**Background**

A builder of machining fixtures for pump and valve housings needs a family of pneumatic lever clamp cylinders. Each clamp swings a lever over a housing, presses it down, then swings clear for loading. The cells are wet with coolant and full of fine chips. Rows below run from the smallest of five sizes to the largest.

**Goals**

- Theoretical clamping force at 0.59 MPa, before friction: 147/245/432/697/1334 N, of which at least 90% reaches the work.
- Clamping point 41.5/50/54/61/70 mm from the centre of the mounting square.
- Full force with the lever up to 3° either side of level, to take up casting scatter.
- Lever swing of at least 82/73/71/80/72° in a full stroke.
- Full stroke in 0.5 s each way.
- Seals changed with hand tools.
- 2,000 clamps of each size a year.

**Constraints**

- Fixture plates are already drilled for M6/M6/M8/M8/M8 screws from below, on squares of 28/34/40/48/60 mm.
- Male air fittings are M5, R1/8, R1/8, R1/4 and R1/4. They must face away from the work.
- The user's 4 mm slide-in reed switches must fit later without opening the clamp.
- Supply is filtered air at 0.15 to 0.7 MPa, which may rise to 1.0 MPa. Proof pressure is 1.5 MPa.
- Width is at most 45/50/60/70/85 mm.
- When open, nothing may stand more than 25/26/30/35/43 mm from the mounting centre toward the work.
- With the lever level, its clamping face is at most 90/95/105/120/135 mm above the plate.
- Mass is at most 0.3/0.5/0.65/1.1/1.7 kg.

# The design

Rows run from the smallest clamp to the largest. I name the sizes by bore: 25, 32, 40, 50 and 63 mm.

**From clamping force to bore and lever**

1. **Bores of 25/32/40/50/63 mm.** The reach is given, so bore and lever ratio must share the force. On the largest, a 63 bore gives 3,117 mm² × 0.59 MPa = 1,839 N. The ratio needed is 1,334/1,839 = 0.725, which would put the fulcrum 29.5 mm from the rod and 40.5 mm from the clamping point. A 50 bore would need a 37.5 mm lever, with its fulcrum well outside the 30 mm half-square of the mounting screws. The same sum gives levers of 14/17/20/23/29.5 mm. Those leave nothing for friction: if only 85% gets through, the largest presses 0.85 × 1,839 N × 29.5/40.5 = 1,139 N, against the 1,201 N (90%) asked, and the 32 misses its listed force by 0.6 N even before friction. So the levers are 14.6/17.7/20.7/23.8/30.5 mm.

2. **The load case is 1.0 MPa with the arm level.** The largest piston then pushes 3,117 N and the nose presses 2,407 N. The fulcrum holds down their sum, 5,524 N.

**Getting the arm out of the way**

3. **The fulcrum rides on two links.** A fixed fulcrum is simpler, but the rod pin would then need a slot to slide in. At 67° open, the largest nose would also stand 58 mm from the mounting centre, against 43 allowed. Links let the fulcrum fall back from 30.5 to 12 mm, and the nose stops at about 40 mm.

4. **The base pins lie above the line of the rear mounting threads.** Half the mounting square is 14/17/20/24/30 mm, within 1 mm of the levers. The links are therefore nearly upright when the arm is level, and the screws take the pull without tipping the bracket. With the arm level and friction left out, the largest side load on a rod is 5,524 N × 0.5/35 = 79 N, on the 63.

5. **Travel is 21/21/26/31/36 mm.** The level arm has 2.1/1.5/3.1/2.6/3.1 mm of travel left. Three degrees below level uses at most 1.6 mm of that on the 63 and 0.9 mm on the 32, so the work stops the arm before a cover stops the piston.

**A short cylinder with free corners**

6. **The covers sit inside the body, behind circlips.** Bolted covers would need screws in the corners, which the plate and bracket already use. The largest body stacks up as 13 mm to the lower stop, 15 mm of piston, 36 mm of travel and 13 mm above: 77 mm.

7. **The body is extruded 6063-T6.** At 2,000 a year the largest size alone uses 154 m of profile, enough to justify a die. The die also forms the port rib and eight switch grooves. The two grooves beside the rib have a 4.2 mm pocket behind a 3.5 mm mouth, which holds a 4 mm switch. Without the rib, the largest body has 6 mm of wall in front of the bore, too little for a 9.7 mm port thread.

8. **Corner holes serve twice.** The 5.2 or 6.8 mm through holes are threaded M6 or M8 from both ends, below counterbores. The lower threads take the plate screws and the upper rear pair takes the bracket.

**Keeping chips out and the rod straight**

9. **The rod seal and its wiper lie outermost, above a bronze bush.** The bush then runs in the cylinder's own grease. An acetal band lies lowest on the piston, as far from the bush as it can. At 1.0 MPa the side load presses hardest on the bush of the 25: about 93 N on 10 × 5 mm, or 1.9 MPa.

10. **The piston carries a split magnet ring for the switches.** It stops on the cover hubs without cushions. A slot across each hub lets air reach the whole piston face.

**Steel above the body**

11. **The arm is C45 square bar, 12.5/16/16/19/22 mm.** On the largest, 3,117 N × 30.5 mm bends the section through the fulcrum hole to about 56 MPa. The bracket lug is as wide as the arm, so the links stay flat.

12. **Link pins are hardened stainless 420.** On the largest, each link pulls 2,762 N about 7.1 mm from the centre of pressure in its half of the arm. That bends a 7.95 mm pin to 400 MPa, the worst in the family.

13. **Links are C45 plate tempered to 30 HRC.** The largest has 24 mm² beside its eye: 2,762/24 = 115 MPa on average. I estimate a local peak near 420 MPa at 1.0 MPa of air, which calls for the tempering and a fatigue test.

14. **The bracket is milled from C45 flat bar.** On the largest, 2,762 N × 19 mm at the lug's foot bends a 16 × 9.5 mm section to 218 MPa. Fatigue at its 1 mm root fillet is still to be worked out.

**Making**

- Body: extrude, saw, mill the ends, port, bore, hone, hard anodise. A shallow dimple keeps the upper feed hole's edge off the piston seal during assembly.
- Covers: turn from 6061-T6, slot, anodise.
- Piston: turn from 6061-T6.
- Rod: turn C45, tap, mill the tongue, ream, grind, hard chrome, polish.
- Arm and bracket: saw, mill, ream, nickel plate.
- Links: laser cut, drill, quench and temper, grind the eyes, nickel plate.
- Pins: turn, groove, harden, grind, passivate.
- Bought: seals, O-rings, bushes, guide bands, magnets, circlips, screws, dust plugs, and for each box a valve kit: piloted check valve with hand vent, pressure switch, metal pipe and fittings.

**Assembly and service**

1. Fit the bottom cover and its circlip.
2. Press the bush into the rod cover from below, then fit the seal and O-ring.
3. Pass the rod down through the cover. Add the dressed piston and its countersunk screw with threadlocker.
4. Slide this group in from above and fit the upper circlip.
5. Set the bracket in place, pin the arm to the rod, then add links, greased pins and circlips.
6. Put in the bracket screws last, because on the 40, 50 and 63 their cap heads would block the base pin; the 32 follows the same order. On the 25 they go in first: the pin clears their low heads but then overhangs them.
7. Swing the arm to align the bracket, tighten, test for leaks, plug the ports and pack the valve kit.

The upper port's hose and the lower port's metal pipe join at the rib, opposite the work. Keys, circlip pliers and a spanner for the pipe undo everything needed for a seal change. Open the hand vent first: the check valve keeps air under the piston even with the hose off.

**Check against the brief**

The valve kit stands on the fixture, so the model below leaves it out. No clamp is released without it.

- Theoretical force: met, 157/260/461/741/1,420 N.
- 90% at the work: to be tested, with little to spare. I estimate 85 to 90% after pin friction and seal drag. At 0.7 MPa the full listed force should arrive. At 0.59 MPa and only 85%, the 32 presses 0.85 × 474.5 N × 17.7/32.3 = 221.0 N, against 220.5 N asked. That leaves 0.2%, less than the check valve's spring holds back. Unless a test with the valve shows less friction, the levers must grow, and the travel with them.
- Clamping point: met, 41.5/50/54/61/70 mm by lever and nose.
- Window of 3° each way: travel met as drawn, with at least 0.58 mm left for pin play and length tolerances, which are yet to be added up; force to be tested with the item above.
- Swing: 89/76/78/81/72° as drawn, on the largest 66.6° above level and 5.8° below. Met on the 25, 32 and 40. The 50 and 63 pass by only 0.7° and 0.4°, so their travel may come out no more than 0.25 and 0.2 mm short. The tolerances of body, covers and piston must be shown to keep within that, or the travel must grow.
- 0.5 s stroke: to be tested, check valve included. The fastest feed flow is 112 cm³ in 0.5 s through a 3 mm hole, 32 m/s.
- Seal change by hand: met, with the tools named above.
- 2,000 a year: the processes suit it, but machine hours for all 10,000 clamps aren't worked out yet.
- Plate screws and fittings: met, M6/M6/M8/M8/M8 on squares of 28/34/40/48/60 mm. Parallel Rp ports take the taper R fittings.
- Switches: fit met; switching through the wall to be tested.
- Air from 0.15 to 1.0 MPa, proof at 1.5 MPa: to be tested, above all starting at the lowest pressure and opening the check valve with it.
- Width: met, 40/44/53/62/75 mm; on the 40 the bracket's screw heads are the widest point.
- Open clearance: met, 20/25/28/31/40 mm.
- Clamping height: met, 78/86/94/107/121 mm.
- Mass: estimated at 0.29/0.42/0.58/0.95/1.45 kg; to be weighed.
- Coolant and chips: to be tested on the wiper and the open pins. The buyer must name the coolant, so that the NBR seals can be checked against it.

Weak spots I accept, except the second and last, which stay open:

- Full force exists only near level.
- Nothing locks the arm, so the fixture's air circuit must hold pressure. A housing that comes loose under the cutter can hurt someone, so each clamp is sold with its valve kit. A metal pipe joins the lower port to a piloted check valve with a hand vent for service, and the fixture builder must wire the pressure switch, on the clamp's side of the valve, to stop the machine. The kit costs money and room by the rib. The buyer has yet to agree to it, and to say how hands are kept clear of the closing arm. Valve and switch stand on the fixture, since the 25 has only 10 g to spare.
- The arm of the 25 passes its bracket lug by only 0.65 mm.
- The lips outside the cover circlips are short, 2.35 mm on the largest, to save height. The proof test puts 45 MPa on them at most.
- On the 50 and 63, the switch grooves at the sides and back leave only 0.9 mm of wall behind the circlip grooves, and on the 40 and 50 the corner counterbores leave 0.8 and 0.9 mm. The stress in these walls at proof pressure must be worked out, and the walls thickened if it is too high.

design.py (build123d, millimetres) builds the pieces and their assembly, and ends with product, the parts list, where each made piece names the folder of its shop programs. Its other words: bodies: what moves as one, the first standing still; show: about six seconds of the product at work; stands: false if it is held, hung or bolted down; yearly: how many are made in a year; spec: the ratings, loads, sizes and flows of such a product.

FILE: design.py
from functools import cache
from math import asin, acos, atan2, ceil, cos, degrees, floor, hypot, pi, radians, sin, sqrt, tan
from types import SimpleNamespace

from build123d import *


BORES = (25, 32, 40, 50, 63)
SIZES = dict(
    # Place in the row
    x=(217.2, 174.8, 126.2, 68.6, 0),
    y=(12.5, 13, 11.5, 10, 0),
    # Body
    square=(40, 44, 52, 62, 75),
    over_rib=(42, 50, 58.5, 71.5, 84.5),
    height=(51, 55, 61, 68, 77),
    bevel=(2.5, 2, 2.5, 4, 3),
    rib_face=(10, 15, 16, 20, 20),
    switch_x=(6.5, 8.6, 10.4, 13.5, 13.4),  # middle of the floor of the slanted switch groove
    switch_y=(14.8, 18, 21.7, 26.4, 33.3),
    switch_angle=(15, 18, 20, 30, 27),
    # Mounting holes, alike at both ends
    pitch=(28, 34, 40, 48, 60),
    mount_m=(6, 6, 8, 8, 8),
    mount_depth=(17, 17, 22.5, 23.5, 23.5),
    through_d=(5.2, 5.2, 6.8, 6.8, 6.8),
    cbore_d=(8.6, 8.6, 10.5, 11, 11),
    cbore_depth=(7, 7, 7.5, 8.5, 8.5),
    # Ports, each from its own end face
    port_name=("M5", "Rp1/8", "Rp1/8", "Rp1/4", "Rp1/4"),
    port_low=(5.5, 9, 9, 11, 12),
    port_high=(8, 10, 10, 10, 10),
    feed_d=(1.2, 2, 2, 3, 3),  # drilling from the port's floor into the bore
    feed_low_shift=(1.45, 0, 0.5, 0, 0),  # off centre, to pass the cover's O-ring
    feed_high_shift=(1, 0, 0.5, 1, 2.5),
    # Covers
    boss_d=(17, 22, 28, 38, 40),
    boss_proud=(2, 3, 3, 4, 4),
    recess=(2.4, 3, 3.5, 4, 5),
    flange=(1, 1.5, 1.5, 1.5, 2),
    top_stop=(9, 11, 11, 12, 13),  # hub of the rod cover, below the body's top
    bush_length=(5, 8, 8, 10, 10),
    # Piston and rod
    stroke=(20, 20, 25, 30, 35),
    piston_length=(13, 13, 13, 13, 15),
    piston_m=(5, 6, 8, 10, 10),
    piston_screw_length=(20, 20, 25, 25, 25),
    rod_d=(10, 12, 16, 20, 20),
    slot=(6, 8, 8, 10, 10),
    tongue_above=(7, 7, 8, 10.5, 11.5),  # from the rod pin
    tongue_below=(9, 14, 12, 14, 15),
    # Lever
    arm_square=(12.5, 16, 16, 19, 22),
    arm_length=(50, 60, 65, 75, 85),
    reach=(45, 53, 58, 66, 76),  # rod pin to tip
    arm_chamfer=(0.5, 0.8, 0.8, 0.8, 0.8),
    slot_end=(10, 10.5, 11, 14.5, 15.5),  # from the rod pin
    lever=(14.6, 17.7, 20.7, 23.8, 30.5),  # rod pin to fulcrum, with a little extra to make up for friction
    nose=(26.9, 32.3, 33.3, 37.2, 39.5),  # fulcrum to clamping point
    open_angle=(80.3, 70.9, 69.5, 74.4, 66.6),  # above level, with the rod fully in; the stroke then reaches work 3 degrees below level
    stands_at=(76, 67, 69, 74, 65),
    pin_d=(5, 6, 6, 8, 8),
    link_length=(17, 24, 25, 31, 35),
    link_width=(12, 11, 11, 14, 16),
    link_thickness=(2.5, 2.5, 2.5, 3, 3),
    pin_end=(0.8, 0.8, 0.8, 2, 1.3),  # beyond the circlip's groove
    # Bracket
    bar_length=(39, 43.5, 51, 61, 74),
    bar_depth=(12, 12, 14, 14, 16),
    bar_height=(7, 5, 5, 8, 9.5),
    bar_bevel=(0, 0, 0, 0, 3),  # on the rear corners
    base_pin=(16, 14.5, 15.5, 18, 20),  # above the body
    lug_height=(21, 20, 22, 25, 27),
    lug_chamfer=(2.5, 1, 1, 1, 1),  # the smallest arm swings close past its lug, between the links
    screw_kind=("button", "small cap", "cap", "cap", "cap"),
    screw_length=(22, 20, 25, 30, 30),
    # Ratings
    swing=(82, 73, 71, 80, 72),  # the least that the arm turns in a full stroke
    clamping_kg=(15, 25, 44, 71, 136),
    grams=(270, 420, 550, 950, 1450),
)
LISTED_MPA = 0.59
RATED_MPA, HIGHEST_MPA, PROOF_MPA = 0.7, 1.0, 1.5  # top of the working range, the most allowed, the proof test
STROKE_SECONDS, EFFICIENCY = 0.5, 0.9
OVERTRAVEL = 1  # within the stroke's tolerance of +1.4/0; the work stops the arm before the cover stops the piston

# Body profile
RIB_FLANK, PROFILE_RADIUS = 30, 0.4
SWITCH_WIDTH, SWITCH_DEPTH, SWITCH_MOUTH, SWITCH_TAPER = 4.2, 3.2, 3.5, 0.7  # for a 4 mm reed switch
RAIL_DEPTH, RAIL_LIP, RAIL_RIB, RAIL_MOUTH, RAIL_WIDTH = 2.6, 1.2, 2.2, 15, 18
SEAT_STEP = 1  # the covers' seats are this much larger than the bore, a side

# Fits and lead-ins
LEAD, DRILL_POINT = 0.3, 140
BORE_LEADS, SEAL_LEAD_ANGLE = (0.4, 0.6), 30  # lower and upper mouth, each wider than the free seals that enter there
RELIEF_BALL, RELIEF_DEPTH = 8, 0.6  # dimple that keeps the upper feed hole's edge off the piston seal as it goes in
PLATE_SCATTER, BUSH_PRESS = 0.15, 0.05
PLUG_PRESS, PLUG_RIB = 0.08, 0.4
PIN_PLAY, COVER_PLAY, SEAT_PLAY, TONGUE_PLAY, SIDE_PLAY = 0.05, 0.1, 0.2, 0.2, 0.1
ROD_PLAY, CHROME = 0.04, 0.015  # the plated rod is ROD_PLAY under its nominal size; it is drawn as ground, without the chrome

# Covers
BOSS_EDGE, BOSS_ROOT, LIP_GAP = 0.8, 0.5, 0.6

# Inside the covers
CORD, CORD_GROOVE, CORD_DEPTH, COVER_LAND = 1.5, 2, 1.2, 1
COVER_NECKS = (0.5, 1)  # lower and upper: they set each O-ring past its mouth of the bore
SEAL_LIP, BUSH_WALL, BUSH_SHOULDER, SHOULDER_GAP = 1, 1, 1, 0.2
CUP_SECTION, CUP_HEIGHT, CUP_GROOVE, CUP_FLARE, CUP_LIP, WIPER_LIP = 2.5, 3, 3.5, 0.2, 0.8, 0.5
HUB_WALL, PAD_HEIGHT, PAD_CHAMFER, STOP_RING = 2, 1.5, 0.5, 2.5
VENT_WIDTH, VENT_DEPTH = 3, 0.6  # across each hub, so that air reaches the whole face of a resting piston

# Piston
PISTON_PLAY, PISTON_LAND, PISTON_WEB, GROOVE_EDGE, ROD_RECESS, HEAD_SUNK = 0.4, 1.2, 1, 0.2, 4.5, 0.2
SEAL_SECTION, SEAL_WIDTH, SEAL_GROOVE, SEAL_SQUEEZE, SEAL_CROWN, SEAL_WAIST, GROOVE_PLAY = 4, 3, 3.4, 0.45, 1.2, 0.9, 0.2
GASKET_LAND, GASKET_STRETCH = 1.2, 0.5  # the O-ring round the rod's end, which shuts the screw's hole off from the upper chamber
BAND_WALL, BAND_WIDTH, BAND_PLAY, MAGNET_GAP, SPLIT = 1.5, 2, 0.08, 0.5, 1

# Lever
TONGUE_CHAMFER, ROD_CHAMFER, LUG_ROOT, BOSS_GAP = 0.8, 0.5, 1, 0.5

# Standard parts and threads
THREAD_PITCH = {5: 0.8, 6: 1, 8: 1.25, 10: 1.5}
TAP_DRILL = {5: 4.2, 6: 5, 8: 6.8, 10: 8.5}
CLEARANCE = {5: 5.5, 6: 6.6, 8: 9, 10: 11}


def table(names, rows):
    return {key: SimpleNamespace(**dict(zip(names.split(), row))) for key, row in rows.items()}


PORTS = table("d pitch drill thread depth plug_d plug_flange plug_hollow plug_length", {
    "M5": (5, 0.8, 4.2, 5.5, 7, 6, 0.6, 2.6, 4),
    "Rp1/8": (9.728, 0.907, 8.6, 7.4, 9, 12, 0.8, 6.5, 6),
    "Rp1/4": (13.157, 1.337, 11.5, 9.7, 11.8, 15, 0.8, 8.5, 7)})
DIN472 = table("thickness groove_d groove_width back lug eye", {
    27: (1.2, 28.4, 1.3, 2.9, 4.7, 2), 34: (1.5, 35.7, 1.6, 3.3, 5.4, 2.5), 42: (1.75, 44.5, 1.85, 4.1, 5.9, 2.5),
    52: (2, 55, 2.15, 4.7, 6.7, 2.5), 65: (2.5, 68, 2.65, 5.8, 7.6, 3)})
DIN471 = table("thickness groove_d groove_width back lug eye", {
    5: (0.6, 4.8, 0.7, 1.1, 2.5, 1), 6: (0.7, 5.7, 0.8, 1.3, 2.7, 1.2), 8: (0.8, 7.6, 0.9, 1.5, 3.2, 1.2)})
CAP_HEADS = table("d height key", {"cap": (13, 8, 6), "small cap": (8.5, 6, 5)})  # the small M6 head passes the end of the base pin
ISO7380 = table("d height key rim crown_d", {6: (10.5, 3.3, 4, 0.5, 5)})
ISO10642 = table("d key", {5: (11.2, 3), 6: (13.44, 4), 8: (17.92, 5), 10: (22.4, 6)})  # to the cone's sharp corner; nothing seals on the head


def rod_pin_height(s, angle):
    """Where the rod pin is when the arm stands at angle above level."""
    offset = s.base_y - s.lever * cos(radians(angle))
    return s.base_z + sqrt(s.link_length ** 2 - offset ** 2) - s.lever * sin(radians(angle))


def clamp_sizes(bore):
    """One column of SIZES, and what follows from it."""
    s = SimpleNamespace(bore=bore, **{name: row[BORES.index(bore)] for name, row in SIZES.items()})
    s.port, s.rib_y = PORTS[s.port_name], s.square / 2 - s.over_rib
    s.tail, s.tongue = s.arm_length - s.reach, s.slot - TONGUE_PLAY
    s.port_z = (s.port_low, s.height - s.port_high)
    s.feed_z = (s.port_z[0] + s.feed_low_shift, s.port_z[1] - s.feed_high_shift)
    s.relief_y = (RELIEF_BALL - bore) / 2 - RELIEF_DEPTH
    s.seat_d, s.seat_depth = bore + 2 * SEAT_STEP, s.recess + s.flange
    s.bottom_rim, s.top_rim = (s.flange + neck + CORD_GROOVE + COVER_LAND for neck in COVER_NECKS)
    s.cord_bore, s.gasket_bore = bore - 2.5, s.rod_d - GASKET_STRETCH
    s.boss_top, s.hub_length = s.recess + s.boss_proud, s.top_stop - s.recess
    s.cup_z = s.boss_top - SEAL_LIP - CUP_GROOVE
    s.bush_top = s.cup_z - BUSH_SHOULDER
    s.lip_d, s.shoulder_d, s.bush_d = (s.rod_d + 2 * gap for gap in (LIP_GAP, SHOULDER_GAP, BUSH_WALL))
    s.hub_d = s.rod_d + 2 * (CUP_SECTION + HUB_WALL)
    s.travel = s.stroke + OVERTRAVEL
    s.bottom_stop = s.height - s.top_stop - s.travel - s.piston_length
    s.seal_z = PISTON_LAND + BAND_WIDTH + GROOVE_PLAY + PISTON_WEB  # the guide band lies lowest, furthest from the bush
    s.magnet_z = s.seal_z + SEAL_GROOVE + PISTON_WEB
    s.magnet_width = round(s.piston_length - PISTON_WEB - s.magnet_z - GROOVE_PLAY, 1)
    s.piston_grooves = [(PISTON_LAND, BAND_WIDTH + GROOVE_PLAY, BAND_WALL),  # from, width, depth under the bore
                        (s.seal_z, SEAL_GROOVE, SEAL_SECTION), (s.magnet_z, s.magnet_width + GROOVE_PLAY, SEAL_SECTION)]
    s.gasket_z = s.piston_length - GASKET_LAND - CORD_GROOVE
    s.ground_d = round(s.rod_d - ROD_PLAY - 2 * CHROME, 3)
    s.rod_thread = s.piston_screw_length - s.piston_length + ROD_RECESS + 3
    s.rod_drilled = s.rod_thread + 3 * THREAD_PITCH[s.piston_m]
    s.base_y, s.base_z = s.pitch / 2, s.height + s.base_pin
    s.fulcrum_y = s.lever * cos(radians(s.stands_at))
    s.link_lean = degrees(asin((s.base_y - s.fulcrum_y) / s.link_length))
    s.fulcrum_z = s.base_z + s.link_length * cos(radians(s.link_lean))
    s.rod_pin_z = rod_pin_height(s, s.stands_at)
    s.lift_open, s.lift_level = (rod_pin_height(s, angle) - s.rod_pin_z for angle in (s.open_angle, 0))
    s.rod_eye = round(s.rod_pin_z + s.lift_open - s.bottom_stop - s.piston_length + ROD_RECESS, 1)
    s.rod_z = s.rod_pin_z - s.rod_eye
    s.piston_z = s.rod_z + ROD_RECESS - s.piston_length
    s.lifts = [round(s.bottom_stop - s.piston_z + run, 3) for run in (0, s.travel)]
    s.rod_length, s.neck_d = s.rod_eye + s.tongue_above, s.rod_d - 2 * ROD_CHAMFER
    s.rod_pin_grip = s.arm_square + 2 * SIDE_PLAY  # between the circlips
    s.link_pin_grip = s.rod_pin_grip + 2 * (s.link_thickness + PLATE_SCATTER)
    return s


CLAMPS = {bore: clamp_sizes(bore) for bore in BORES}
ON_BASE = (Align.CENTER, Align.CENTER, Align.MIN)
HANGING = (Align.CENTER, Align.CENTER, Align.MAX)


def half_section(points):
    """The outline (radius, z) of a round piece."""
    with BuildSketch(Plane.XZ) as section:
        with BuildLine():
            Polyline(*points, close=True)
        make_face()
    return section.sketch


def ring_section(inner_d, outer_d, z, width):
    return half_section([(inner_d / 2, z), (outer_d / 2, z), (outer_d / 2, z + width), (inner_d / 2, z + width)])


def rims(part, d, *heights):
    """The round edges of diameter d, at the heights given or at any."""
    return [e for e in part.edges().filter_by(GeomType.CIRCLE)
            if abs(2 * e.radius - d) < 0.001 and (not heights or any(abs(e.arc_center.Z - z) < 0.001 for z in heights))]


def hexagon(key, z):
    with BuildSketch(Plane.XY.offset(z)) as socket:
        RegularPolygon(key / 2, 6, major_radius=False)
    return socket.sketch


def socket_mouth(key, z):
    """The shallow countersink that leads the key into a screw's socket."""
    return half_section([(0, z), (0.6 * key, z), (0, z - 0.4 * key)])


def ramp(lead):
    """The length of a lead-in for a seal."""
    return lead / tan(radians(SEAL_LEAD_ANGLE))


# Made pieces

def body_profile(bore):
    """The extrusion's outline: a bevelled square, the port rib and eight switch grooves."""
    s = CLAMPS[bore]
    half = s.square / 2
    rib_root = s.rib_face / 2 + (s.over_rib - s.square) * tan(radians(RIB_FLANK))
    groove_side = [(SWITCH_MOUTH / 2, -half), (SWITCH_MOUTH / 2, -SWITCH_DEPTH - SWITCH_TAPER),
                   (SWITCH_WIDTH / 2, -SWITCH_DEPTH), (SWITCH_WIDTH / 2, 0)]
    with BuildSketch() as profile:
        Rectangle(s.square, s.square)
        chamfer(profile.vertices(), s.bevel)
        Polygon((-rib_root, -half), (-s.rib_face / 2, s.rib_y), (s.rib_face / 2, s.rib_y), (rib_root, -half), align=None)
        with Locations(*[Pos(side * s.switch_x, -s.switch_y) * Rot(Z=side * s.switch_angle) for side in (-1, 1)]):
            Polygon(*groove_side, *[(-x, y) for x, y in reversed(groove_side)], align=None, mode=Mode.SUBTRACT)
        with PolarLocations(half - RAIL_DEPTH, 3, angular_range=270):
            Rectangle(RAIL_DEPTH, RAIL_MOUTH, align=(Align.MIN, Align.CENTER), mode=Mode.SUBTRACT)
            Rectangle(RAIL_DEPTH - RAIL_LIP, RAIL_WIDTH, align=(Align.MIN, Align.CENTER), mode=Mode.SUBTRACT)
            Rectangle(RAIL_DEPTH, RAIL_RIB, align=(Align.MIN, Align.CENTER))
        fillet(profile.vertices(), PROFILE_RADIUS)
    return profile.sketch


@cache
def make_body(bore):
    s = CLAMPS[bore]
    clip, ends = DIN472[s.seat_d], (Rot(X=180), Pos(Z=s.height))
    with BuildPart() as body:
        extrude(body_profile(bore), s.height)
        Cylinder(bore / 2, s.height, align=ON_BASE, mode=Mode.SUBTRACT)
        with GridLocations(s.pitch, s.pitch, 2, 2):
            Cylinder(s.through_d / 2, s.height, align=ON_BASE, mode=Mode.SUBTRACT)
        with Locations(*ends):  # the lower end is like the upper
            Cylinder(s.seat_d / 2, s.seat_depth, align=HANGING, mode=Mode.SUBTRACT)
            with Locations((0, 0, -s.recess)):  # groove to DIN 472, under the short lip of a compact cylinder: 45 MPa at most in the proof test
                Cylinder(clip.groove_d / 2, clip.groove_width, align=ON_BASE, mode=Mode.SUBTRACT)
            with GridLocations(s.pitch, s.pitch, 2, 2):
                Cylinder(s.cbore_d / 2, s.cbore_depth, align=HANGING, mode=Mode.SUBTRACT)
                Cylinder(s.mount_m / 2, s.mount_depth, align=HANGING, mode=Mode.SUBTRACT)
        for end, lead in zip(ends, BORE_LEADS):
            with Locations(end * Pos(Z=-s.seat_depth)):
                Cone(bore / 2 - lead, bore / 2 + lead, 2 * ramp(lead), align=HANGING, mode=Mode.SUBTRACT)
        chamfer(rims(body, s.seat_d, 0, s.height) + rims(body, s.cbore_d, 0, s.height), LEAD)
        with Locations(Plane.XZ.offset(-s.rib_y)):
            with Locations(*[(0, z) for z in s.port_z]):
                Cylinder(s.port.drill / 2, s.port.depth, align=HANGING, mode=Mode.SUBTRACT)
                Cylinder(s.port.d / 2, s.port.thread, align=HANGING, mode=Mode.SUBTRACT)
            with Locations(*[(0, z) for z in s.feed_z]):
                Cylinder(s.feed_d / 2, -s.rib_y, align=HANGING, mode=Mode.SUBTRACT)
        with Locations((0, s.relief_y, s.feed_z[1])):
            Sphere(RELIEF_BALL / 2, mode=Mode.SUBTRACT)
    return body.part


def cover_rim(s, rim):
    """Flange and spigot of both covers, from the outer face inward."""
    flange_r, spigot_r = (s.seat_d - SEAT_PLAY) / 2, (s.bore - COVER_PLAY) / 2
    return [(flange_r, 0), (flange_r, -s.flange), (spigot_r, -s.flange), (spigot_r, LEAD - rim), (spigot_r - LEAD, -rim)]


def cover_hub(s, rim, length):
    """The piston stops on it: the series has no cushioning."""
    return [(s.hub_d / 2, -rim), (s.hub_d / 2, LEAD - length), (s.hub_d / 2 - LEAD, -length)]


def plain_cover(s, boss, rim, hub):
    """What both covers share: the boss, the flange, the spigot with its O-ring groove, and the slotted hub."""
    with BuildPart() as cover:
        revolve(half_section([(0, boss), (s.boss_d / 2, boss), (s.boss_d / 2, 0), *cover_rim(s, rim), *cover_hub(s, rim, hub), (0, -hub)]), Axis.Z)
        revolve(ring_section(s.bore - 2 * CORD_DEPTH, s.bore, COVER_LAND - rim, CORD_GROOVE), Axis.Z, mode=Mode.SUBTRACT)
        with Locations((0, 0, -hub)):
            Box(VENT_WIDTH, s.bore, VENT_DEPTH, align=ON_BASE, mode=Mode.SUBTRACT)
    return cover.part


@cache
def make_rod_cover(bore):
    """The seal and its wiper lie outermost, so the bush runs clean, in the cylinder's grease."""
    s = CLAMPS[bore]
    blank = plain_cover(s, s.boss_top, s.top_rim, s.hub_length)
    with BuildPart() as cover:
        add(blank)
        fillet(rims(cover, s.boss_d, s.boss_top), BOSS_EDGE)
        fillet(rims(cover, s.boss_d, 0), BOSS_ROOT)
        with Locations((0, 0, s.boss_top)):
            CounterBoreHole(s.shoulder_d / 2, s.lip_d / 2, SEAL_LIP)
        # Rod seal groove and bush seat
        revolve(ring_section(s.rod_d, s.rod_d + 2 * CUP_SECTION, s.cup_z, CUP_GROOVE), Axis.Z, mode=Mode.SUBTRACT)
        with Locations((0, 0, s.bush_top)):
            Cylinder(s.bush_d / 2, s.height, align=HANGING, mode=Mode.SUBTRACT)
        chamfer(rims(cover, s.lip_d, s.boss_top), LEAD)
        with Locations((0, 0, -s.hub_length)):
            Cone(s.bush_d / 2 + LEAD, s.bush_d / 2 - LEAD, 2 * LEAD, align=ON_BASE, mode=Mode.SUBTRACT)
    return cover.part


@cache
def make_bottom_cover(bore):
    s = CLAMPS[bore]
    stop = s.bottom_stop - s.recess
    blank = plain_cover(s, PAD_HEIGHT, s.bottom_rim, stop)
    with BuildPart() as cover:
        add(blank)
        chamfer(rims(cover, s.boss_d, PAD_HEIGHT), PAD_CHAMFER)
        with Locations((0, 0, PAD_HEIGHT - s.bottom_rim)):
            Cylinder(s.hub_d / 2 - STOP_RING, stop, align=HANGING, mode=Mode.SUBTRACT)
    return cover.part


def screw_seat(s):
    """Countersink in the piston's underside, (radius, z) from the mouth inward."""
    apex, hole_r = HEAD_SUNK + ISO10642[s.piston_m].d / 2, CLEARANCE[s.piston_m] / 2
    return [(apex, 0), (hole_r, apex - hole_r)]


@cache
def make_piston(bore):
    s = CLAMPS[bore]
    seat, outer_d = screw_seat(s), bore - PISTON_PLAY
    with BuildPart() as piston:
        Cylinder(outer_d / 2, s.piston_length, align=ON_BASE)
        with Locations((0, 0, s.piston_length)):
            CounterBoreHole(CLEARANCE[s.piston_m] / 2, s.rod_d / 2, ROD_RECESS)
        chamfer(rims(piston, outer_d) + rims(piston, s.rod_d, s.piston_length), LEAD)
        revolve(half_section([(0, 0), *seat, (0, seat[-1][1])]), Axis.Z, mode=Mode.SUBTRACT)
        # The gasket's groove is closed by the rod, which squeezes the cord by a sixth and leaves a quarter of the room free
        revolve(ring_section(s.gasket_bore, s.rod_d + 2 * CORD_DEPTH, s.gasket_z, CORD_GROOVE), Axis.Z, mode=Mode.SUBTRACT)
        for z, width, depth in s.piston_grooves:
            revolve(ring_section(bore - 2 * depth, bore, z, width), Axis.Z, mode=Mode.SUBTRACT)
            chamfer(rims(piston, outer_d, z, z + width), GROOVE_EDGE)
    return piston.part


@cache
def make_rod(bore):
    s = CLAMPS[bore]
    drill_r, cheek, shoulder = TAP_DRILL[s.piston_m] / 2, s.tongue / 2, s.rod_eye - s.tongue_below
    shaft_r, neck_r = s.ground_d / 2, s.neck_d / 2
    point = drill_r / tan(radians(DRILL_POINT / 2))
    with BuildPart() as rod:
        revolve(half_section([(0, 0), (shaft_r - ROD_CHAMFER, 0), (shaft_r, ramp(ROD_CHAMFER)), (shaft_r, shoulder - shaft_r + neck_r),
                              (neck_r, shoulder), (neck_r, s.rod_length), (0, s.rod_length)]), Axis.Z)
        chamfer(rims(rod, s.neck_d, s.rod_length), TONGUE_CHAMFER)
        with BuildSketch(Plane.XZ):  # the tongue's flats, with a lead-in for the arm's slot
            Polygon((cheek, shoulder), (s.rod_d, shoulder), (s.rod_d, s.rod_length), (cheek - LEAD, s.rod_length), (cheek, s.rod_length - LEAD), align=None)
            mirror(about=Plane.YZ)
        extrude(amount=s.rod_d, both=True, mode=Mode.SUBTRACT)
        with Locations(Pos(Z=s.rod_eye) * Rot(Y=90)):
            Hole(s.pin_d / 2)
        chamfer(rims(rod, s.pin_d), LEAD)
        # Thread for the piston screw
        revolve(half_section([(0, 0), (drill_r, 0), (drill_r, s.rod_drilled), (0, s.rod_drilled + point)]), Axis.Z, mode=Mode.SUBTRACT)
        Cylinder(s.piston_m / 2, s.rod_thread, align=ON_BASE, mode=Mode.SUBTRACT)
    return rod.part


@cache
def make_arm(bore):
    """The rod pin is at the origin, and the nose points along +y."""
    s = CLAMPS[bore]
    to_tail = (Align.CENTER, Align.MAX, Align.CENTER)
    with BuildPart() as arm:
        with Locations((0, s.reach, 0)):
            Box(s.arm_square, s.arm_length, s.arm_square, align=to_tail)
        chamfer(arm.edges().filter_by(Axis.X).group_by(Axis.Y)[-1], s.arm_chamfer)
        chamfer(arm.faces().filter_by(Axis.X).edges(), s.arm_chamfer)
        with Locations((0, s.slot_end, 0)):
            Box(s.slot, s.arm_length, s.arm_square, align=to_tail, mode=Mode.SUBTRACT)
        chamfer(arm.edges().filter_by(Axis.Z).group_by(Axis.Y)[0].sort_by(Axis.X)[1:3], LEAD)
        with Locations(Plane.YZ), Locations((0, 0), (s.lever, 0)):
            Hole(s.pin_d / 2)
        chamfer([mouth for mouth in rims(arm, s.pin_d) if abs(mouth.arc_center.X) > s.slot / 2 + LEAD], LEAD)
    return arm.part


@cache
def make_link(bore):
    """Tempered to 30 HRC (950 MPa), it bears 500 MPa pulsating. The greased eyes of the largest peak at 300 MPa at the rated pressure, 420 at the highest."""
    s = CLAMPS[bore]
    with BuildPart() as link:
        with BuildSketch(), Locations((s.link_length / 2, 0)):
            SlotCenterToCenter(s.link_length, s.link_width)
        extrude(amount=s.link_thickness)
        with Locations((0, 0), (s.link_length, 0)):
            Hole(s.pin_d / 2)
        chamfer(rims(link, s.pin_d), LEAD)
    return link.part


@cache
def make_bracket(bore):
    """The origin is on the seat, between the two screws."""
    s = CLAMPS[bore]
    with BuildPart() as bracket:
        Box(s.bar_length, s.bar_depth, s.bar_height, align=ON_BASE)
        if s.bar_bevel:
            chamfer(bracket.edges().filter_by(Axis.Z).group_by(Axis.Y)[-1], s.bar_bevel)
        Box(s.arm_square, s.bar_depth, s.lug_height, align=ON_BASE)
        chamfer(bracket.edges().filter_by(Axis.X).group_by(Axis.Z)[-1], s.lug_chamfer)
        fillet(bracket.edges().filter_by(Axis.Y).group_by(Axis.Z)[1].sort_by(Axis.X)[1:3], LUG_ROOT)
        with Locations(Pos(Z=s.base_pin) * Rot(Y=90)):
            Hole(s.pin_d / 2)
        chamfer(rims(bracket, s.pin_d), LEAD)
        with GridLocations(s.pitch, 0, 2, 1):
            Hole(CLEARANCE[s.mount_m] / 2)
        with Locations((0, -s.base_y, 0)):  # relief for the cover's boss
            Cylinder(s.boss_d / 2 + BOSS_GAP, s.boss_proud + BOSS_GAP, align=ON_BASE, mode=Mode.SUBTRACT)
    return bracket.part


def grooved_pin(s, grip):
    """A pin with two grooves to DIN 471, grip apart. It is hardened: the largest clamp bends it to 400 MPa at 1 MPa of air."""
    d, clip = s.pin_d, DIN471[s.pin_d]
    with BuildPart() as pin:
        Cylinder((d - PIN_PLAY) / 2, grip + 2 * (clip.groove_width + s.pin_end))
        chamfer(rims(pin, d - PIN_PLAY), LEAD)
        for z in (grip / 2, -grip / 2 - clip.groove_width):
            revolve(ring_section(clip.groove_d, d, z, clip.groove_width), Axis.Z, mode=Mode.SUBTRACT)
    return pin.part


@cache
def make_rod_pin(bore):
    return grooved_pin(CLAMPS[bore], CLAMPS[bore].rod_pin_grip)


@cache
def make_link_pin(bore):
    return grooved_pin(CLAMPS[bore], CLAMPS[bore].link_pin_grip)


# Bought pieces

@cache
def make_cover_circlip(bore):
    """DIN 472, as it sits in its groove; the eyes lie toward +y, under the bracket."""
    s = CLAMPS[bore]
    clip, gap_angle = DIN472[s.seat_d], 22
    outer = clip.groove_d / 2
    lug_r = (clip.lug - outer + s.seat_d / 2) / 2
    gap_x = outer * tan(radians(gap_angle))
    with BuildPart() as circlip:
        with BuildSketch():
            Circle(outer)
            with Locations((0, clip.back / 4)):
                Circle(outer - clip.back * 3 / 4, mode=Mode.SUBTRACT)
            Polygon((0, 0), (gap_x, outer), (-gap_x, outer), align=None, mode=Mode.SUBTRACT)
            with PolarLocations(outer - clip.lug + lug_r, 2, 90 - gap_angle, 4 * gap_angle):
                Circle(lug_r)
                Circle(clip.eye / 2, mode=Mode.SUBTRACT)
        extrude(amount=clip.thickness)
    return circlip.part


@cache
def make_pin_circlip(bore):
    """DIN 471, as it sits in its groove."""
    d = CLAMPS[bore].pin_d
    clip, gap = DIN471[d], 0.5
    inner = clip.groove_d / 2
    eye_r = inner + clip.lug / 2
    eye_angle = degrees(asin(clip.lug / 2 / eye_r))
    with BuildPart() as circlip:
        with BuildSketch():
            with Locations((-clip.back / 5, 0)):
                Circle(inner + clip.back * 4 / 5)
            with PolarLocations(eye_r - 0.1, 2, -eye_angle, 4 * eye_angle):
                Circle(clip.lug / 2)
                Circle(clip.eye / 2, mode=Mode.SUBTRACT)
            Circle(inner, mode=Mode.SUBTRACT)
            Rectangle(2 * d, gap, align=(Align.MIN, Align.CENTER), mode=Mode.SUBTRACT)
        extrude(amount=clip.thickness)
    return circlip.part


def shank_section(m, length):
    return [(m / 2, m / 10 - length), (m / 2 - m / 10, -length), (0, -length)]


@cache
def make_cap_screw(bore):
    m, length = CLAMPS[bore].mount_m, CLAMPS[bore].screw_length
    head = CAP_HEADS[CLAMPS[bore].screw_kind]
    with BuildPart() as screw:
        revolve(half_section([(0, head.height), (head.d / 2, head.height), (head.d / 2, 0), (m / 2, 0), *shank_section(m, length)]), Axis.Z)
        fillet(rims(screw, head.d, head.height), m / 10)
        extrude(hexagon(head.key, head.height), -0.55 * head.height, mode=Mode.SUBTRACT)
        revolve(socket_mouth(head.key, head.height), Axis.Z, mode=Mode.SUBTRACT)
    return screw.part


@cache
def make_button_screw(bore):
    m, length = CLAMPS[bore].mount_m, CLAMPS[bore].screw_length
    head = ISO7380[m]
    with BuildPart() as screw:
        with BuildSketch(Plane.XZ):
            with BuildLine():
                Polyline((head.d / 2, head.rim), (head.d / 2, 0), (m / 2, 0), *shank_section(m, length), (0, head.height), (head.crown_d / 2, head.height))
                RadiusArc((head.crown_d / 2, head.height), (head.d / 2, head.rim), head.d / 2)
            make_face()
        revolve(axis=Axis.Z)
        extrude(hexagon(head.key, head.height), -0.6 * head.height, mode=Mode.SUBTRACT)
        revolve(socket_mouth(head.key, head.height), Axis.Z, mode=Mode.SUBTRACT)
    return screw.part


@cache
def make_piston_screw(bore):
    m, length = CLAMPS[bore].piston_m, CLAMPS[bore].piston_screw_length
    head = ISO10642[m]
    cone = (head.d - m) / 2
    with BuildPart() as screw:
        revolve(half_section([(0, 0), (head.d / 2, 0), (m / 2, -cone), *shank_section(m, length)]), Axis.Z)
        extrude(hexagon(head.key, 0), -0.7 * cone, mode=Mode.SUBTRACT)
    return screw.part


@cache
def make_cover_o_ring(bore):
    with BuildPart() as ring:
        Torus((CLAMPS[bore].cord_bore + CORD) / 2, CORD / 2)
    return ring.part


@cache
def make_screw_gasket(bore):
    with BuildPart() as ring:
        Torus((CLAMPS[bore].gasket_bore + CORD) / 2, CORD / 2)
    return ring.part


@cache
def make_piston_seal(bore):  # waisted, double-acting, drawn free
    root, crown, half = bore / 2 - SEAL_SECTION, bore / 2 + SEAL_SQUEEZE, SEAL_WIDTH / 2
    with BuildPart() as seal:
        with BuildSketch(Plane.XZ), Locations(((root + crown) / 2, half)):
            RectangleRounded(crown - root, SEAL_WIDTH, SEAL_CROWN)
            with Locations((0, half + LEAD), (0, -half - LEAD)):
                Circle(SEAL_WAIST, mode=Mode.SUBTRACT)
        revolve(axis=Axis.Z)
    return seal.part


@cache
def make_rod_seal(bore):  # U-cup toward the pressure and a wiper lip toward the outside, drawn free
    rod_d = CLAMPS[bore].rod_d
    inner, outer, edge = rod_d / 2, rod_d / 2 + CUP_SECTION, rod_d / 2 - CUP_FLARE
    wiper = [(inner, 0), (edge, SEAL_LIP), (edge + WIPER_LIP, SEAL_LIP), (inner + LIP_GAP, 0)]
    cup = [(outer, 0), (outer + CUP_FLARE, -CUP_HEIGHT), (outer + CUP_FLARE - CUP_LIP, -CUP_HEIGHT),
           ((inner + outer) / 2, -CUP_HEIGHT / 2), (edge + CUP_LIP, -CUP_HEIGHT), (edge, -CUP_HEIGHT)]
    with BuildPart() as seal:
        revolve(half_section(wiper + cup), Axis.Z)
    return seal.part


@cache
def make_rod_bush(bore):
    """Drawn free, BUSH_PRESS over size inside and out. Pressing closes the bore by 0.03 to 0.04: the plated rod keeps 0.05 to 0.06 of play."""
    s = CLAMPS[bore]
    with BuildPart() as bush:
        revolve(ring_section(s.rod_d + BUSH_PRESS, s.bush_d + BUSH_PRESS, 0, s.bush_length), Axis.Z)
        chamfer(bush.edges().filter_by(GeomType.CIRCLE), LEAD)
    return bush.part


@cache
def make_magnet_ring(bore):  # split, so that it bends open over the piston and closes on the floor of its groove
    width = CLAMPS[bore].magnet_width
    with BuildPart() as magnet:
        revolve(ring_section(bore - 2 * SEAL_SECTION, bore - 2 * MAGNET_GAP, 0, width), Axis.Z)
        Box(SPLIT, bore, width, align=(Align.CENTER, Align.MAX, Align.MIN), mode=Mode.SUBTRACT)
    return magnet.part


@cache
def make_guide_band(bore):  # split, to spring over the piston
    with BuildPart() as band:
        revolve(ring_section(bore - 2 * BAND_WALL, bore - BAND_PLAY, 0, BAND_WIDTH), Axis.Z)
        Box(SPLIT, bore, BAND_WIDTH, align=(Align.CENTER, Align.MAX, Align.MIN), mode=Mode.SUBTRACT)
    return band.part


@cache
def make_dust_plug(bore):
    """Keeps a port clean, and is pulled out before the clamp is piped up."""
    port = CLAMPS[bore].port
    with BuildPart() as plug:
        Cylinder(port.plug_d / 2, port.plug_flange, align=ON_BASE)
        Cylinder(port.drill / 2, port.plug_length, align=HANGING)
        for z in (-port.plug_length / 3, -2 * port.plug_length / 3):  # ribs that fold over the thread's crests, drawn to its plain hole
            revolve(ring_section(port.plug_hollow, port.d + PLUG_PRESS, z, PLUG_RIB), Axis.Z)
        with Locations((0, 0, port.plug_flange)):
            Cylinder(port.plug_hollow / 2, port.plug_length, align=HANGING, mode=Mode.SUBTRACT)
        chamfer(rims(plug, port.drill, -port.plug_length), LEAD)
        fillet(plug.edges().group_by(Axis.Z)[-1], LEAD)
    return plug.part


# Places

def places(s):
    """Where each piece of one clamp sits."""
    base = Pos(s.x, s.y)
    upper, lower = base * Pos(Z=s.height - s.recess), base * Pos(Z=s.recess) * Rot(Y=180)
    piston, bracket = base * Pos(Z=s.piston_z), base * Pos(0, s.base_y, s.height)
    split = piston * Rot(Z=135)  # the gaps of magnet and guide band face a rear corner, away from feed holes and switches
    rod_pin, fulcrum, base_pin = (base * Pos(0, y, z) for y, z in ((0, s.rod_pin_z), (s.fulcrum_y, s.fulcrum_z), (s.base_y, s.base_z)))
    clips = ((rod_pin, s.rod_pin_grip, 0), (fulcrum, s.link_pin_grip, s.link_lean), (base_pin, s.link_pin_grip, s.link_lean + 180))
    return SimpleNamespace(
        body=base, rod_cover=upper, bottom_cover=lower, cover_circlips=[lower, upper],
        cover_rings=[cover * Pos(Z=COVER_LAND + CORD_GROOVE / 2 - rim) for cover, rim in ((lower, s.bottom_rim), (upper, s.top_rim))],
        bush=upper * Pos(Z=s.bush_top - s.bush_length), rod_seal=upper * Pos(Z=s.cup_z + CUP_GROOVE),
        piston=piston, piston_seal=piston * Pos(Z=s.seal_z + (SEAL_GROOVE - SEAL_WIDTH) / 2), magnet=split * Pos(Z=s.magnet_z + GROOVE_PLAY / 2),
        band=split * Pos(Z=PISTON_LAND + GROOVE_PLAY / 2), piston_screw=piston * Pos(Z=HEAD_SUNK) * Rot(X=180),
        gasket=piston * Pos(Z=s.gasket_z + CORD_GROOVE / 2),
        rod=base * Pos(Z=s.rod_z), arm=rod_pin * Rot(X=s.stands_at),
        bracket=bracket, screws=[bracket * Pos(side * s.pitch / 2, 0, s.bar_height) for side in (-1, 1)],
        links=[base_pin * Rot(X=s.link_lean) * Rot(Z=turn) * Rot(Y=-90) * Pos(Z=s.rod_pin_grip / 2) for turn in (0, 180)],
        rod_pin=rod_pin * Rot(Y=90), link_pins=[fulcrum * Rot(Y=90), base_pin * Rot(Y=90)],
        pin_circlips=[pin * Rot(X=eyes) * Rot(Z=turn) * Rot(Y=90) * Pos(Z=grip / 2) for pin, grip, eyes in clips for turn in (180, 0)],
        plugs=[base * Pos(0, s.rib_y, z) * Rot(X=90) for z in s.port_z])


def arm_angle(s, lift):
    """The arm's angle above level when the rod has risen by lift."""
    rise = s.base_z - s.rod_pin_z - lift
    span = hypot(s.base_y, rise)
    return degrees(atan2(rise, s.base_y) + acos((s.lever ** 2 + span ** 2 - s.link_length ** 2) / (2 * s.lever * span)))

AT = {bore: places(s) for bore, s in CLAMPS.items()}

if __name__ == "__main__":
    assembly = Compound(children=[
        AT[63].body * make_body(63),  # Body 63-1
        AT[63].bottom_cover * make_bottom_cover(63),  # Bottom cover 63-1
        AT[63].rod_cover * make_rod_cover(63),  # Rod cover 63-1
        *[at * make_cover_o_ring(63) for at in AT[63].cover_rings],  # Cover O-ring 63
        *[at * make_cover_circlip(63) for at in AT[63].cover_circlips],  # Cover circlip 63
        AT[63].bush * make_rod_bush(63),  # Rod bush 50 and 63-1
        AT[63].rod_seal * make_rod_seal(63),  # Rod seal 50 and 63-1
        AT[63].piston * make_piston(63),  # Piston 63-1
        AT[63].piston_seal * make_piston_seal(63),  # Piston seal 63-1
        AT[63].magnet * make_magnet_ring(63),  # Magnet ring 63-1
        AT[63].band * make_guide_band(63),  # Guide band 63-1
        AT[63].gasket * make_screw_gasket(63),  # Screw gasket 50 and 63-1
        AT[63].piston_screw * make_piston_screw(63),  # Piston screw 50 and 63-1
        AT[63].rod * make_rod(63),  # Rod 63-1
        AT[63].bracket * make_bracket(63),  # Bracket 63-1
        *[at * make_cap_screw(63) for at in AT[63].screws],  # Bracket screw 50 and 63
        AT[63].arm * make_arm(63),  # Arm 63-1
        *[at * make_link(63) for at in AT[63].links],  # Link 63
        AT[63].rod_pin * make_rod_pin(63),  # Rod pin 63-1
        *[at * make_link_pin(63) for at in AT[63].link_pins],  # Link pin 63
        *[at * make_pin_circlip(63) for at in AT[63].pin_circlips],  # Pin circlip 50 and 63
        *[at * make_dust_plug(63) for at in AT[63].plugs],  # Dust plug 50 and 63
        AT[50].body * make_body(50),  # Body 50-1
        AT[50].bottom_cover * make_bottom_cover(50),  # Bottom cover 50-1
        AT[50].rod_cover * make_rod_cover(50),  # Rod cover 50-1
        *[at * make_cover_o_ring(50) for at in AT[50].cover_rings],  # Cover O-ring 50
        *[at * make_cover_circlip(50) for at in AT[50].cover_circlips],  # Cover circlip 50
        AT[50].bush * make_rod_bush(50),  # Rod bush 50 and 63-2
        AT[50].rod_seal * make_rod_seal(50),  # Rod seal 50 and 63-2
        AT[50].piston * make_piston(50),  # Piston 50-1
        AT[50].piston_seal * make_piston_seal(50),  # Piston seal 50-1
        AT[50].magnet * make_magnet_ring(50),  # Magnet ring 50-1
        AT[50].band * make_guide_band(50),  # Guide band 50-1
        AT[50].gasket * make_screw_gasket(50),  # Screw gasket 50 and 63-2
        AT[50].piston_screw * make_piston_screw(50),  # Piston screw 50 and 63-2
        AT[50].rod * make_rod(50),  # Rod 50-1
        AT[50].bracket * make_bracket(50),  # Bracket 50-1
        *[at * make_cap_screw(50) for at in AT[50].screws],  # Bracket screw 50 and 63
        AT[50].arm * make_arm(50),  # Arm 50-1
        *[at * make_link(50) for at in AT[50].links],  # Link 50
        AT[50].rod_pin * make_rod_pin(50),  # Rod pin 50-1
        *[at * make_link_pin(50) for at in AT[50].link_pins],  # Link pin 50
        *[at * make_pin_circlip(50) for at in AT[50].pin_circlips],  # Pin circlip 50 and 63
        *[at * make_dust_plug(50) for at in AT[50].plugs],  # Dust plug 50 and 63
        AT[40].body * make_body(40),  # Body 40-1
        AT[40].bottom_cover * make_bottom_cover(40),  # Bottom cover 40-1
        AT[40].rod_cover * make_rod_cover(40),  # Rod cover 40-1
        *[at * make_cover_o_ring(40) for at in AT[40].cover_rings],  # Cover O-ring 40
        *[at * make_cover_circlip(40) for at in AT[40].cover_circlips],  # Cover circlip 40
        AT[40].bush * make_rod_bush(40),  # Rod bush 40-1
        AT[40].rod_seal * make_rod_seal(40),  # Rod seal 40-1
        AT[40].piston * make_piston(40),  # Piston 40-1
        AT[40].piston_seal * make_piston_seal(40),  # Piston seal 40-1
        AT[40].magnet * make_magnet_ring(40),  # Magnet ring 40-1
        AT[40].band * make_guide_band(40),  # Guide band 40-1
        AT[40].gasket * make_screw_gasket(40),  # Screw gasket 40-1
        AT[40].piston_screw * make_piston_screw(40),  # Piston screw 40-1
        AT[40].rod * make_rod(40),  # Rod 40-1
        AT[40].bracket * make_bracket(40),  # Bracket 40-1
        *[at * make_cap_screw(40) for at in AT[40].screws],  # Bracket screw 40
        AT[40].arm * make_arm(40),  # Arm 40-1
        *[at * make_link(40) for at in AT[40].links],  # Link 40
        AT[40].rod_pin * make_rod_pin(40),  # Rod pin 32 and 40-1
        *[at * make_link_pin(40) for at in AT[40].link_pins],  # Link pin 32 and 40
        *[at * make_pin_circlip(40) for at in AT[40].pin_circlips],  # Pin circlip 32 and 40
        *[at * make_dust_plug(40) for at in AT[40].plugs],  # Dust plug 32 and 40
        AT[32].body * make_body(32),  # Body 32-1
        AT[32].bottom_cover * make_bottom_cover(32),  # Bottom cover 32-1
        AT[32].rod_cover * make_rod_cover(32),  # Rod cover 32-1
        *[at * make_cover_o_ring(32) for at in AT[32].cover_rings],  # Cover O-ring 32
        *[at * make_cover_circlip(32) for at in AT[32].cover_circlips],  # Cover circlip 32
        AT[32].bush * make_rod_bush(32),  # Rod bush 32-1
        AT[32].rod_seal * make_rod_seal(32),  # Rod seal 32-1
        AT[32].piston * make_piston(32),  # Piston 32-1
        AT[32].piston_seal * make_piston_seal(32),  # Piston seal 32-1
        AT[32].magnet * make_magnet_ring(32),  # Magnet ring 32-1
        AT[32].band * make_guide_band(32),  # Guide band 32-1
        AT[32].gasket * make_screw_gasket(32),  # Screw gasket 32-1
        AT[32].piston_screw * make_piston_screw(32),  # Piston screw 32-1
        AT[32].rod * make_rod(32),  # Rod 32-1
        AT[32].bracket * make_bracket(32),  # Bracket 32-1
        *[at * make_cap_screw(32) for at in AT[32].screws],  # Bracket screw 32
        AT[32].arm * make_arm(32),  # Arm 32-1
        *[at * make_link(32) for at in AT[32].links],  # Link 32
        AT[32].rod_pin * make_rod_pin(32),  # Rod pin 32 and 40-2
        *[at * make_link_pin(32) for at in AT[32].link_pins],  # Link pin 32 and 40
        *[at * make_pin_circlip(32) for at in AT[32].pin_circlips],  # Pin circlip 32 and 40
        *[at * make_dust_plug(32) for at in AT[32].plugs],  # Dust plug 32 and 40
        AT[25].body * make_body(25),  # Body 25-1
        AT[25].bottom_cover * make_bottom_cover(25),  # Bottom cover 25-1
        AT[25].rod_cover * make_rod_cover(25),  # Rod cover 25-1
        *[at * make_cover_o_ring(25) for at in AT[25].cover_rings],  # Cover O-ring 25
        *[at * make_cover_circlip(25) for at in AT[25].cover_circlips],  # Cover circlip 25
        AT[25].bush * make_rod_bush(25),  # Rod bush 25-1
        AT[25].rod_seal * make_rod_seal(25),  # Rod seal 25-1
        AT[25].piston * make_piston(25),  # Piston 25-1
        AT[25].piston_seal * make_piston_seal(25),  # Piston seal 25-1
        AT[25].magnet * make_magnet_ring(25),  # Magnet ring 25-1
        AT[25].band * make_guide_band(25),  # Guide band 25-1
        AT[25].gasket * make_screw_gasket(25),  # Screw gasket 25-1
        AT[25].piston_screw * make_piston_screw(25),  # Piston screw 25-1
        AT[25].rod * make_rod(25),  # Rod 25-1
        AT[25].bracket * make_bracket(25),  # Bracket 25-1
        *[at * make_button_screw(25) for at in AT[25].screws],  # Bracket screw 25
        AT[25].arm * make_arm(25),  # Arm 25-1
        *[at * make_link(25) for at in AT[25].links],  # Link 25
        AT[25].rod_pin * make_rod_pin(25),  # Rod pin 25-1
        *[at * make_link_pin(25) for at in AT[25].link_pins],  # Link pin 25
        *[at * make_pin_circlip(25) for at in AT[25].pin_circlips],  # Pin circlip 25
        *[at * make_dust_plug(25) for at in AT[25].plugs],  # Dust plug 25
    ])


# Product

UP, DOWN, LEFT, RIGHT, FRONT = [0, 0, 1], [0, 0, -1], [-1, 0, 0], [1, 0, 0], [0, -1, 0]
ALUMINIUM, NICKEL = "anodised aluminium", "nickel"
SHARED = {(32, 40): ("Rod pin", "Link pin", "Pin circlip", "Dust plug"),
          (50, 63): ("Rod bush", "Rod seal", "Screw gasket", "Piston screw", "Bracket screw", "Pin circlip", "Dust plug")}
PER_CLAMP = {"Link pin": 2, "Pin circlip": 6, "Dust plug": 2, "Bracket screw": 2}


def users(kind, bore):
    """The sizes that take the same piece."""
    return next((pair for pair, kinds in SHARED.items() if bore in pair and kind in kinds), (bore,))


def piece_name(kind, bore):
    return f"{kind} {' and '.join(map(str, users(kind, bore)))}"


def bracket_screw(s):
    size = f"M{s.mount_m}x{s.screw_length}"
    if s.screw_kind == "small cap":
        thread = {"male": True, "d": s.mount_m, "pitch": THREAD_PITCH[s.mount_m], "from": [0, 0, 0], "to": [0, 0, -s.screw_length]}
        return {"bought": f"small-head socket cap screw {size}, class 8.8", "material": "alloy steel 42CrMo4", "threads": [thread]}
    return {"bought": f"{'ISO7380' if s.screw_kind == 'button' else 'ISO4762'} {size}"}


def pieces(s):
    nitrile = {"material": "rubber NBR", "finish": "black rubber"}
    clip = {"material": "spring steel", "finish": NICKEL, "flexible": True}
    made = {"Body": ("aluminium 6063-T6", ALUMINIUM), "Rod cover": ("aluminium 6061-T6", ALUMINIUM),
            "Bottom cover": ("aluminium 6061-T6", ALUMINIUM), "Piston": ("aluminium 6061-T6", "aluminium"),
            "Rod": ("steel C45", "chrome"), "Arm": ("steel C45", NICKEL), "Link": ("steel C45", NICKEL), "Bracket": ("steel C45", NICKEL),
            "Rod pin": ("stainless steel 420", "stainless steel"), "Link pin": ("stainless steel 420", "stainless steel")}
    kinds = {name: {"folder": piece_name(name, s.bore).lower().replace(" ", "_"), "material": material, "finish": finish}
             for name, (material, finish) in made.items()}
    kinds |= {
        "Cover O-ring": {"bought": f"ORING {s.cord_bore:g}x{CORD:g}", **nitrile},
        "Screw gasket": {"bought": f"ORING {s.gasket_bore:g}x{CORD:g}", **nitrile},
        "Rod seal": {"bought": f"pneumatic U-cup rod seal with wiper lip {s.rod_d} x {s.rod_d + 2 * CUP_SECTION:g} x {CUP_HEIGHT}, NBR", **nitrile},
        "Piston seal": {"bought": f"pneumatic piston seal {s.bore} x {s.bore - 2 * SEAL_SECTION} x {SEAL_WIDTH}, NBR", **nitrile},
        "Magnet ring": {"bought": f"split flexible NBR-bonded ferrite ring {s.bore - 2 * MAGNET_GAP:g} x {s.bore - 2 * SEAL_SECTION} x {s.magnet_width:g}",
                        "material": "rubber NBR", "finish": "#4a3a32 rubber",
                        "grams": round(0.0036 * pi * (s.bore - SEAL_SECTION) * (SEAL_SECTION - MAGNET_GAP) * s.magnet_width, 1)},
        "Guide band": {"bought": f"split piston guide band {s.bore} x {s.bore - 2 * BAND_WALL:g} x {BAND_WIDTH}",
                       "material": "acetal (POM)", "finish": "white plastic", "flexible": True},
        "Rod bush": {"bought": f"wrapped bronze bush {s.rod_d} x {s.rod_d + 2 * BUSH_WALL} x {s.bush_length}", "material": "phosphor bronze", "finish": "bronze"},
        "Cover circlip": {"bought": f"internal circlip DIN 472 {s.seat_d} x {DIN472[s.seat_d].thickness}", **clip},
        "Pin circlip": {"bought": f"external circlip DIN 471 {s.pin_d} x {DIN471[s.pin_d].thickness}", **clip},
        "Piston screw": {"bought": f"ISO10642 M{s.piston_m}x{s.piston_screw_length}", "finish": "blackened steel"},
        "Bracket screw": {**bracket_screw(s), "finish": NICKEL},
        "Dust plug": {"bought": f"push-in dust plug for {s.port_name} ports", "material": "LDPE", "finish": "#1f3fa8 plastic"}}
    return {piece_name(name, s.bore): piece for name, piece in kinds.items()}


def mechanism(s):
    """The bodies, joints, drive, order of assembly and loads of one clamp."""
    def copy(name, number=1):
        before = sum(bore > s.bore for bore in users(name, s.bore)) * PER_CLAMP.get(name, 1)
        return f"{piece_name(name, s.bore)}-{before + number}"

    def put(name, way, *numbers, travel=20):
        return {"put": [copy(name, n) for n in numbers or (1,)], "from": way, "travel": travel}

    def group(name, first, *steps):
        return {"group": f"{name} {s.bore}", "steps": [{"put": [copy(first)]}, *steps]}

    def put_group(name, way, travel):
        return {"put": [f"@{name} {s.bore}"], "from": way, "travel": travel}

    at = AT[s.bore]
    stroke, piston, arm = (f"{name} {s.bore}" for name in ("stroke", "piston", "arm"))
    link_x = (s.rod_pin_grip + s.link_thickness) / 2
    sides = {"left": Vector(-link_x, 0, 0), "right": Vector(link_x, 0, 0)}
    fulcrum, base_pin = (pin.position for pin in at.link_pins)
    area, clamping = pi * s.bore ** 2 / 4, round(9.81 * s.clamping_kg)
    clamping_point = list((at.arm * Pos(0, s.lever + s.nose, -s.arm_square / 2)).position)
    # The links reach furthest toward the work under the level arm, and lean furthest back with the piston on the bottom cover
    least, most = (degrees(asin((s.base_y - s.lever * cos(radians(angle))) / s.link_length)) - s.link_lean for angle in (0, arm_angle(s, s.lifts[0])))
    rocking = [floor(10 * least) / 10, ceil(10 * most) / 10]
    chambers = (s.bottom_stop - 0.5, s.height - s.top_stop + 0.5)
    swung_down = {"turn": {"at": list(fulcrum), "axis": RIGHT, "angle": 60}}
    linkage = [put("Arm", UP, travel=50), put("Rod pin", RIGHT, travel=30), put("Link pin", RIGHT, 1, travel=30),
               put("Link", LEFT, 1, travel=8) | swung_down, put("Link", RIGHT, 2, travel=8) | swung_down, put("Link pin", RIGHT, 2, travel=30),
               put("Pin circlip", LEFT, 1, 3, 5, travel=4), put("Pin circlip", RIGHT, 2, 4, 6, travel=4)]
    screws = [put("Bracket screw", UP, 1, 2, travel=50)]
    return {
        "bodies": {
            piston: [*map(copy, ("Rod", "Piston", "Piston seal", "Magnet ring", "Guide band", "Screw gasket", "Piston screw"))],
            arm: [copy("Arm"), copy("Rod pin"), copy("Link pin"), *(copy("Pin circlip", n) for n in (1, 2, 3, 4))],
            f"left link {s.bore}": [copy("Link", 1)], f"right link {s.bore}": [copy("Link", 2)]},
        "joins": [
            [copy("Rod bush"), copy("Rod cover"), "press"],
            [copy("Piston screw"), copy("Rod"), "glue"], *([copy("Bracket screw", n), copy("Body"), "glue"] for n in (1, 2)),
            *([copy("Pin circlip", 2 * k + n), pin, "snap"] for n in (1, 2)
              for k, pin in enumerate((copy("Rod pin"), copy("Link pin", 1), copy("Link pin", 2)))),
            *([copy("Dust plug", n), copy("Body"), "press"] for n in (1, 2))],
        "joints": [
            {"name": stroke, "type": "slide", "on": "frame", "moves": piston, "at": list(at.bush.position), "axis": UP, "range": s.lifts},
            {"name": f"rod pin {s.bore}", "type": "hinge", "on": piston, "moves": arm, "at": list(at.rod_pin.position), "axis": RIGHT,
             "range": [round(arm_angle(s, lift) - s.stands_at, 2) for lift in reversed(s.lifts)]},
            *({"name": f"base pin {s.bore} {side}", "type": "hinge", "on": "frame", "moves": f"{side} link {s.bore}", "at": list(base_pin + aside),
               "axis": RIGHT, "range": rocking} for side, aside in sides.items())],
        "loops": [{"between": [arm, f"{side} link {s.bore}"], "at": list(fulcrum + aside), "axis": RIGHT} for side, aside in sides.items()],
        "stops": [{"joint": stroke, "at": s.lifts[0], "between": [copy("Piston"), copy("Bottom cover")]},
                  {"joint": stroke, "at": s.lifts[1], "between": [copy("Piston"), copy("Rod cover")]}],
        "drives": [{"joint": stroke, "by": [copy("Body"), copy("Piston")], "rated": round(area * RATED_MPA),
                    "peak": round(area * HIGHEST_MPA), "speed": s.travel / STROKE_SECONDS, "brake": False}],
        "tools": [{"on": copy("Arm"), "at": clamping_point, "payload_kg": s.clamping_kg}],
        "order": [
            put("Body", UP, travel=100),
            group("bottom cover", "Bottom cover", put("Cover O-ring", UP, 1)),
            put_group("bottom cover", DOWN, 30), put("Cover circlip", DOWN, 1),
            group("rod cover", "Rod cover", put("Rod bush", DOWN), put("Rod seal", UP), put("Cover O-ring", DOWN, 2)),
            group("piston", "Piston", put("Screw gasket", UP), put("Piston seal", DOWN), put("Guide band", DOWN), put("Magnet ring", UP)),
            group("rod", "Rod", put_group("rod cover", DOWN, s.height), put_group("piston", DOWN, 20), put("Piston screw", DOWN, travel=40)),
            put_group("rod", UP, s.height), put("Cover circlip", UP, 2, travel=50),
            put("Bracket", UP, travel=50),
            *(screws + linkage if s.screw_kind == "button" else linkage + screws),  # the base pin and its circlips pass above the low button heads
            put("Dust plug", FRONT, 1, 2)],
        "mounted": [copy("Body")],
        "mates": [[copy("Body"), f"holes {s.pitch}"], [copy("Body"), f"M{s.mount_m}"]],
        "loads": [{"in": copy("Body"), "bar": 10 * PROOF_MPA},
                  {"on": copy("Arm"), "newtons": clamping, "way": list(at.arm.z_axis.direction), "at": clamping_point}],
        # The arm swings unloaded; the rated moment acts only when it lies level on the work, with the links upright.
        "work": [{"drive": stroke, "by": "fluid", "out": f"rod pin {s.bore}", "travel": s.swing,
                  "newtons": round(EFFICIENCY * clamping * s.nose), "rated": round(area * LISTED_MPA)}],
        "flows": [{"of": "air", "bar": 10 * HIGHEST_MPA, "in": [s.x, s.y + s.rib_y + s.port.thread, port], "out": [s.x, s.y + s.bore / 2 - 1.5, chamber]}
                  for port, chamber in zip(s.port_z, chambers)],
    }


MECHANISMS = [mechanism(CLAMPS[bore]) for bore in reversed(BORES)]


def of_all(key):
    return [item for clamp in MECHANISMS for item in clamp[key]]


# Supply: filtered air at 0.15 to 1.0 MPa from the fixture's 5/2 valves. The lower port clamps and the upper opens.
# The lower port is fed through the piloted check valve of the clamp's kit, which stands on the fixture with its hand vent and pressure switch.
# The clamps have no cables or boards; reed switches for the grooves are sold apart.
product = {
    "name": "Pneumatic lever clamps 25 to 63",
    "yearly": 2000,  # of each size
    "pieces": {name: piece for s in CLAMPS.values() for name, piece in pieces(s).items()},
    "bodies": {"frame": of_all("mounted"), **{name: copies for clamp in MECHANISMS for name, copies in clamp["bodies"].items()}},
    **{key: of_all(key) for key in ("joins", "joints", "loops", "stops", "drives", "tools", "order", "mounted")},
    "stands": False,  # five separate clamps: each stands on a bench, but is bolted to the fixture to work
    "show": [{"move": {f"stroke {bore}": s.lifts[0] for bore, s in CLAMPS.items()}, "seconds": 0.5},
             *({"move": {f"stroke {bore}": round(CLAMPS[bore].lift_level, 1)}, "seconds": STROKE_SECONDS} for bore in reversed(BORES)),
             {"move": {f"stroke {bore}": s.lifts[0] for bore, s in CLAMPS.items()}, "seconds": 1},
             {"move": {f"stroke {bore}": s.lifts[1] for bore, s in CLAMPS.items()}, "seconds": 1},
             {"move": {f"stroke {bore}": 0 for bore in BORES}, "seconds": 1}],
    "spec": {"grams": sum(SIZES["grams"]), **{key: of_all(key) for key in ("mates", "loads", "work", "flows")}},
}
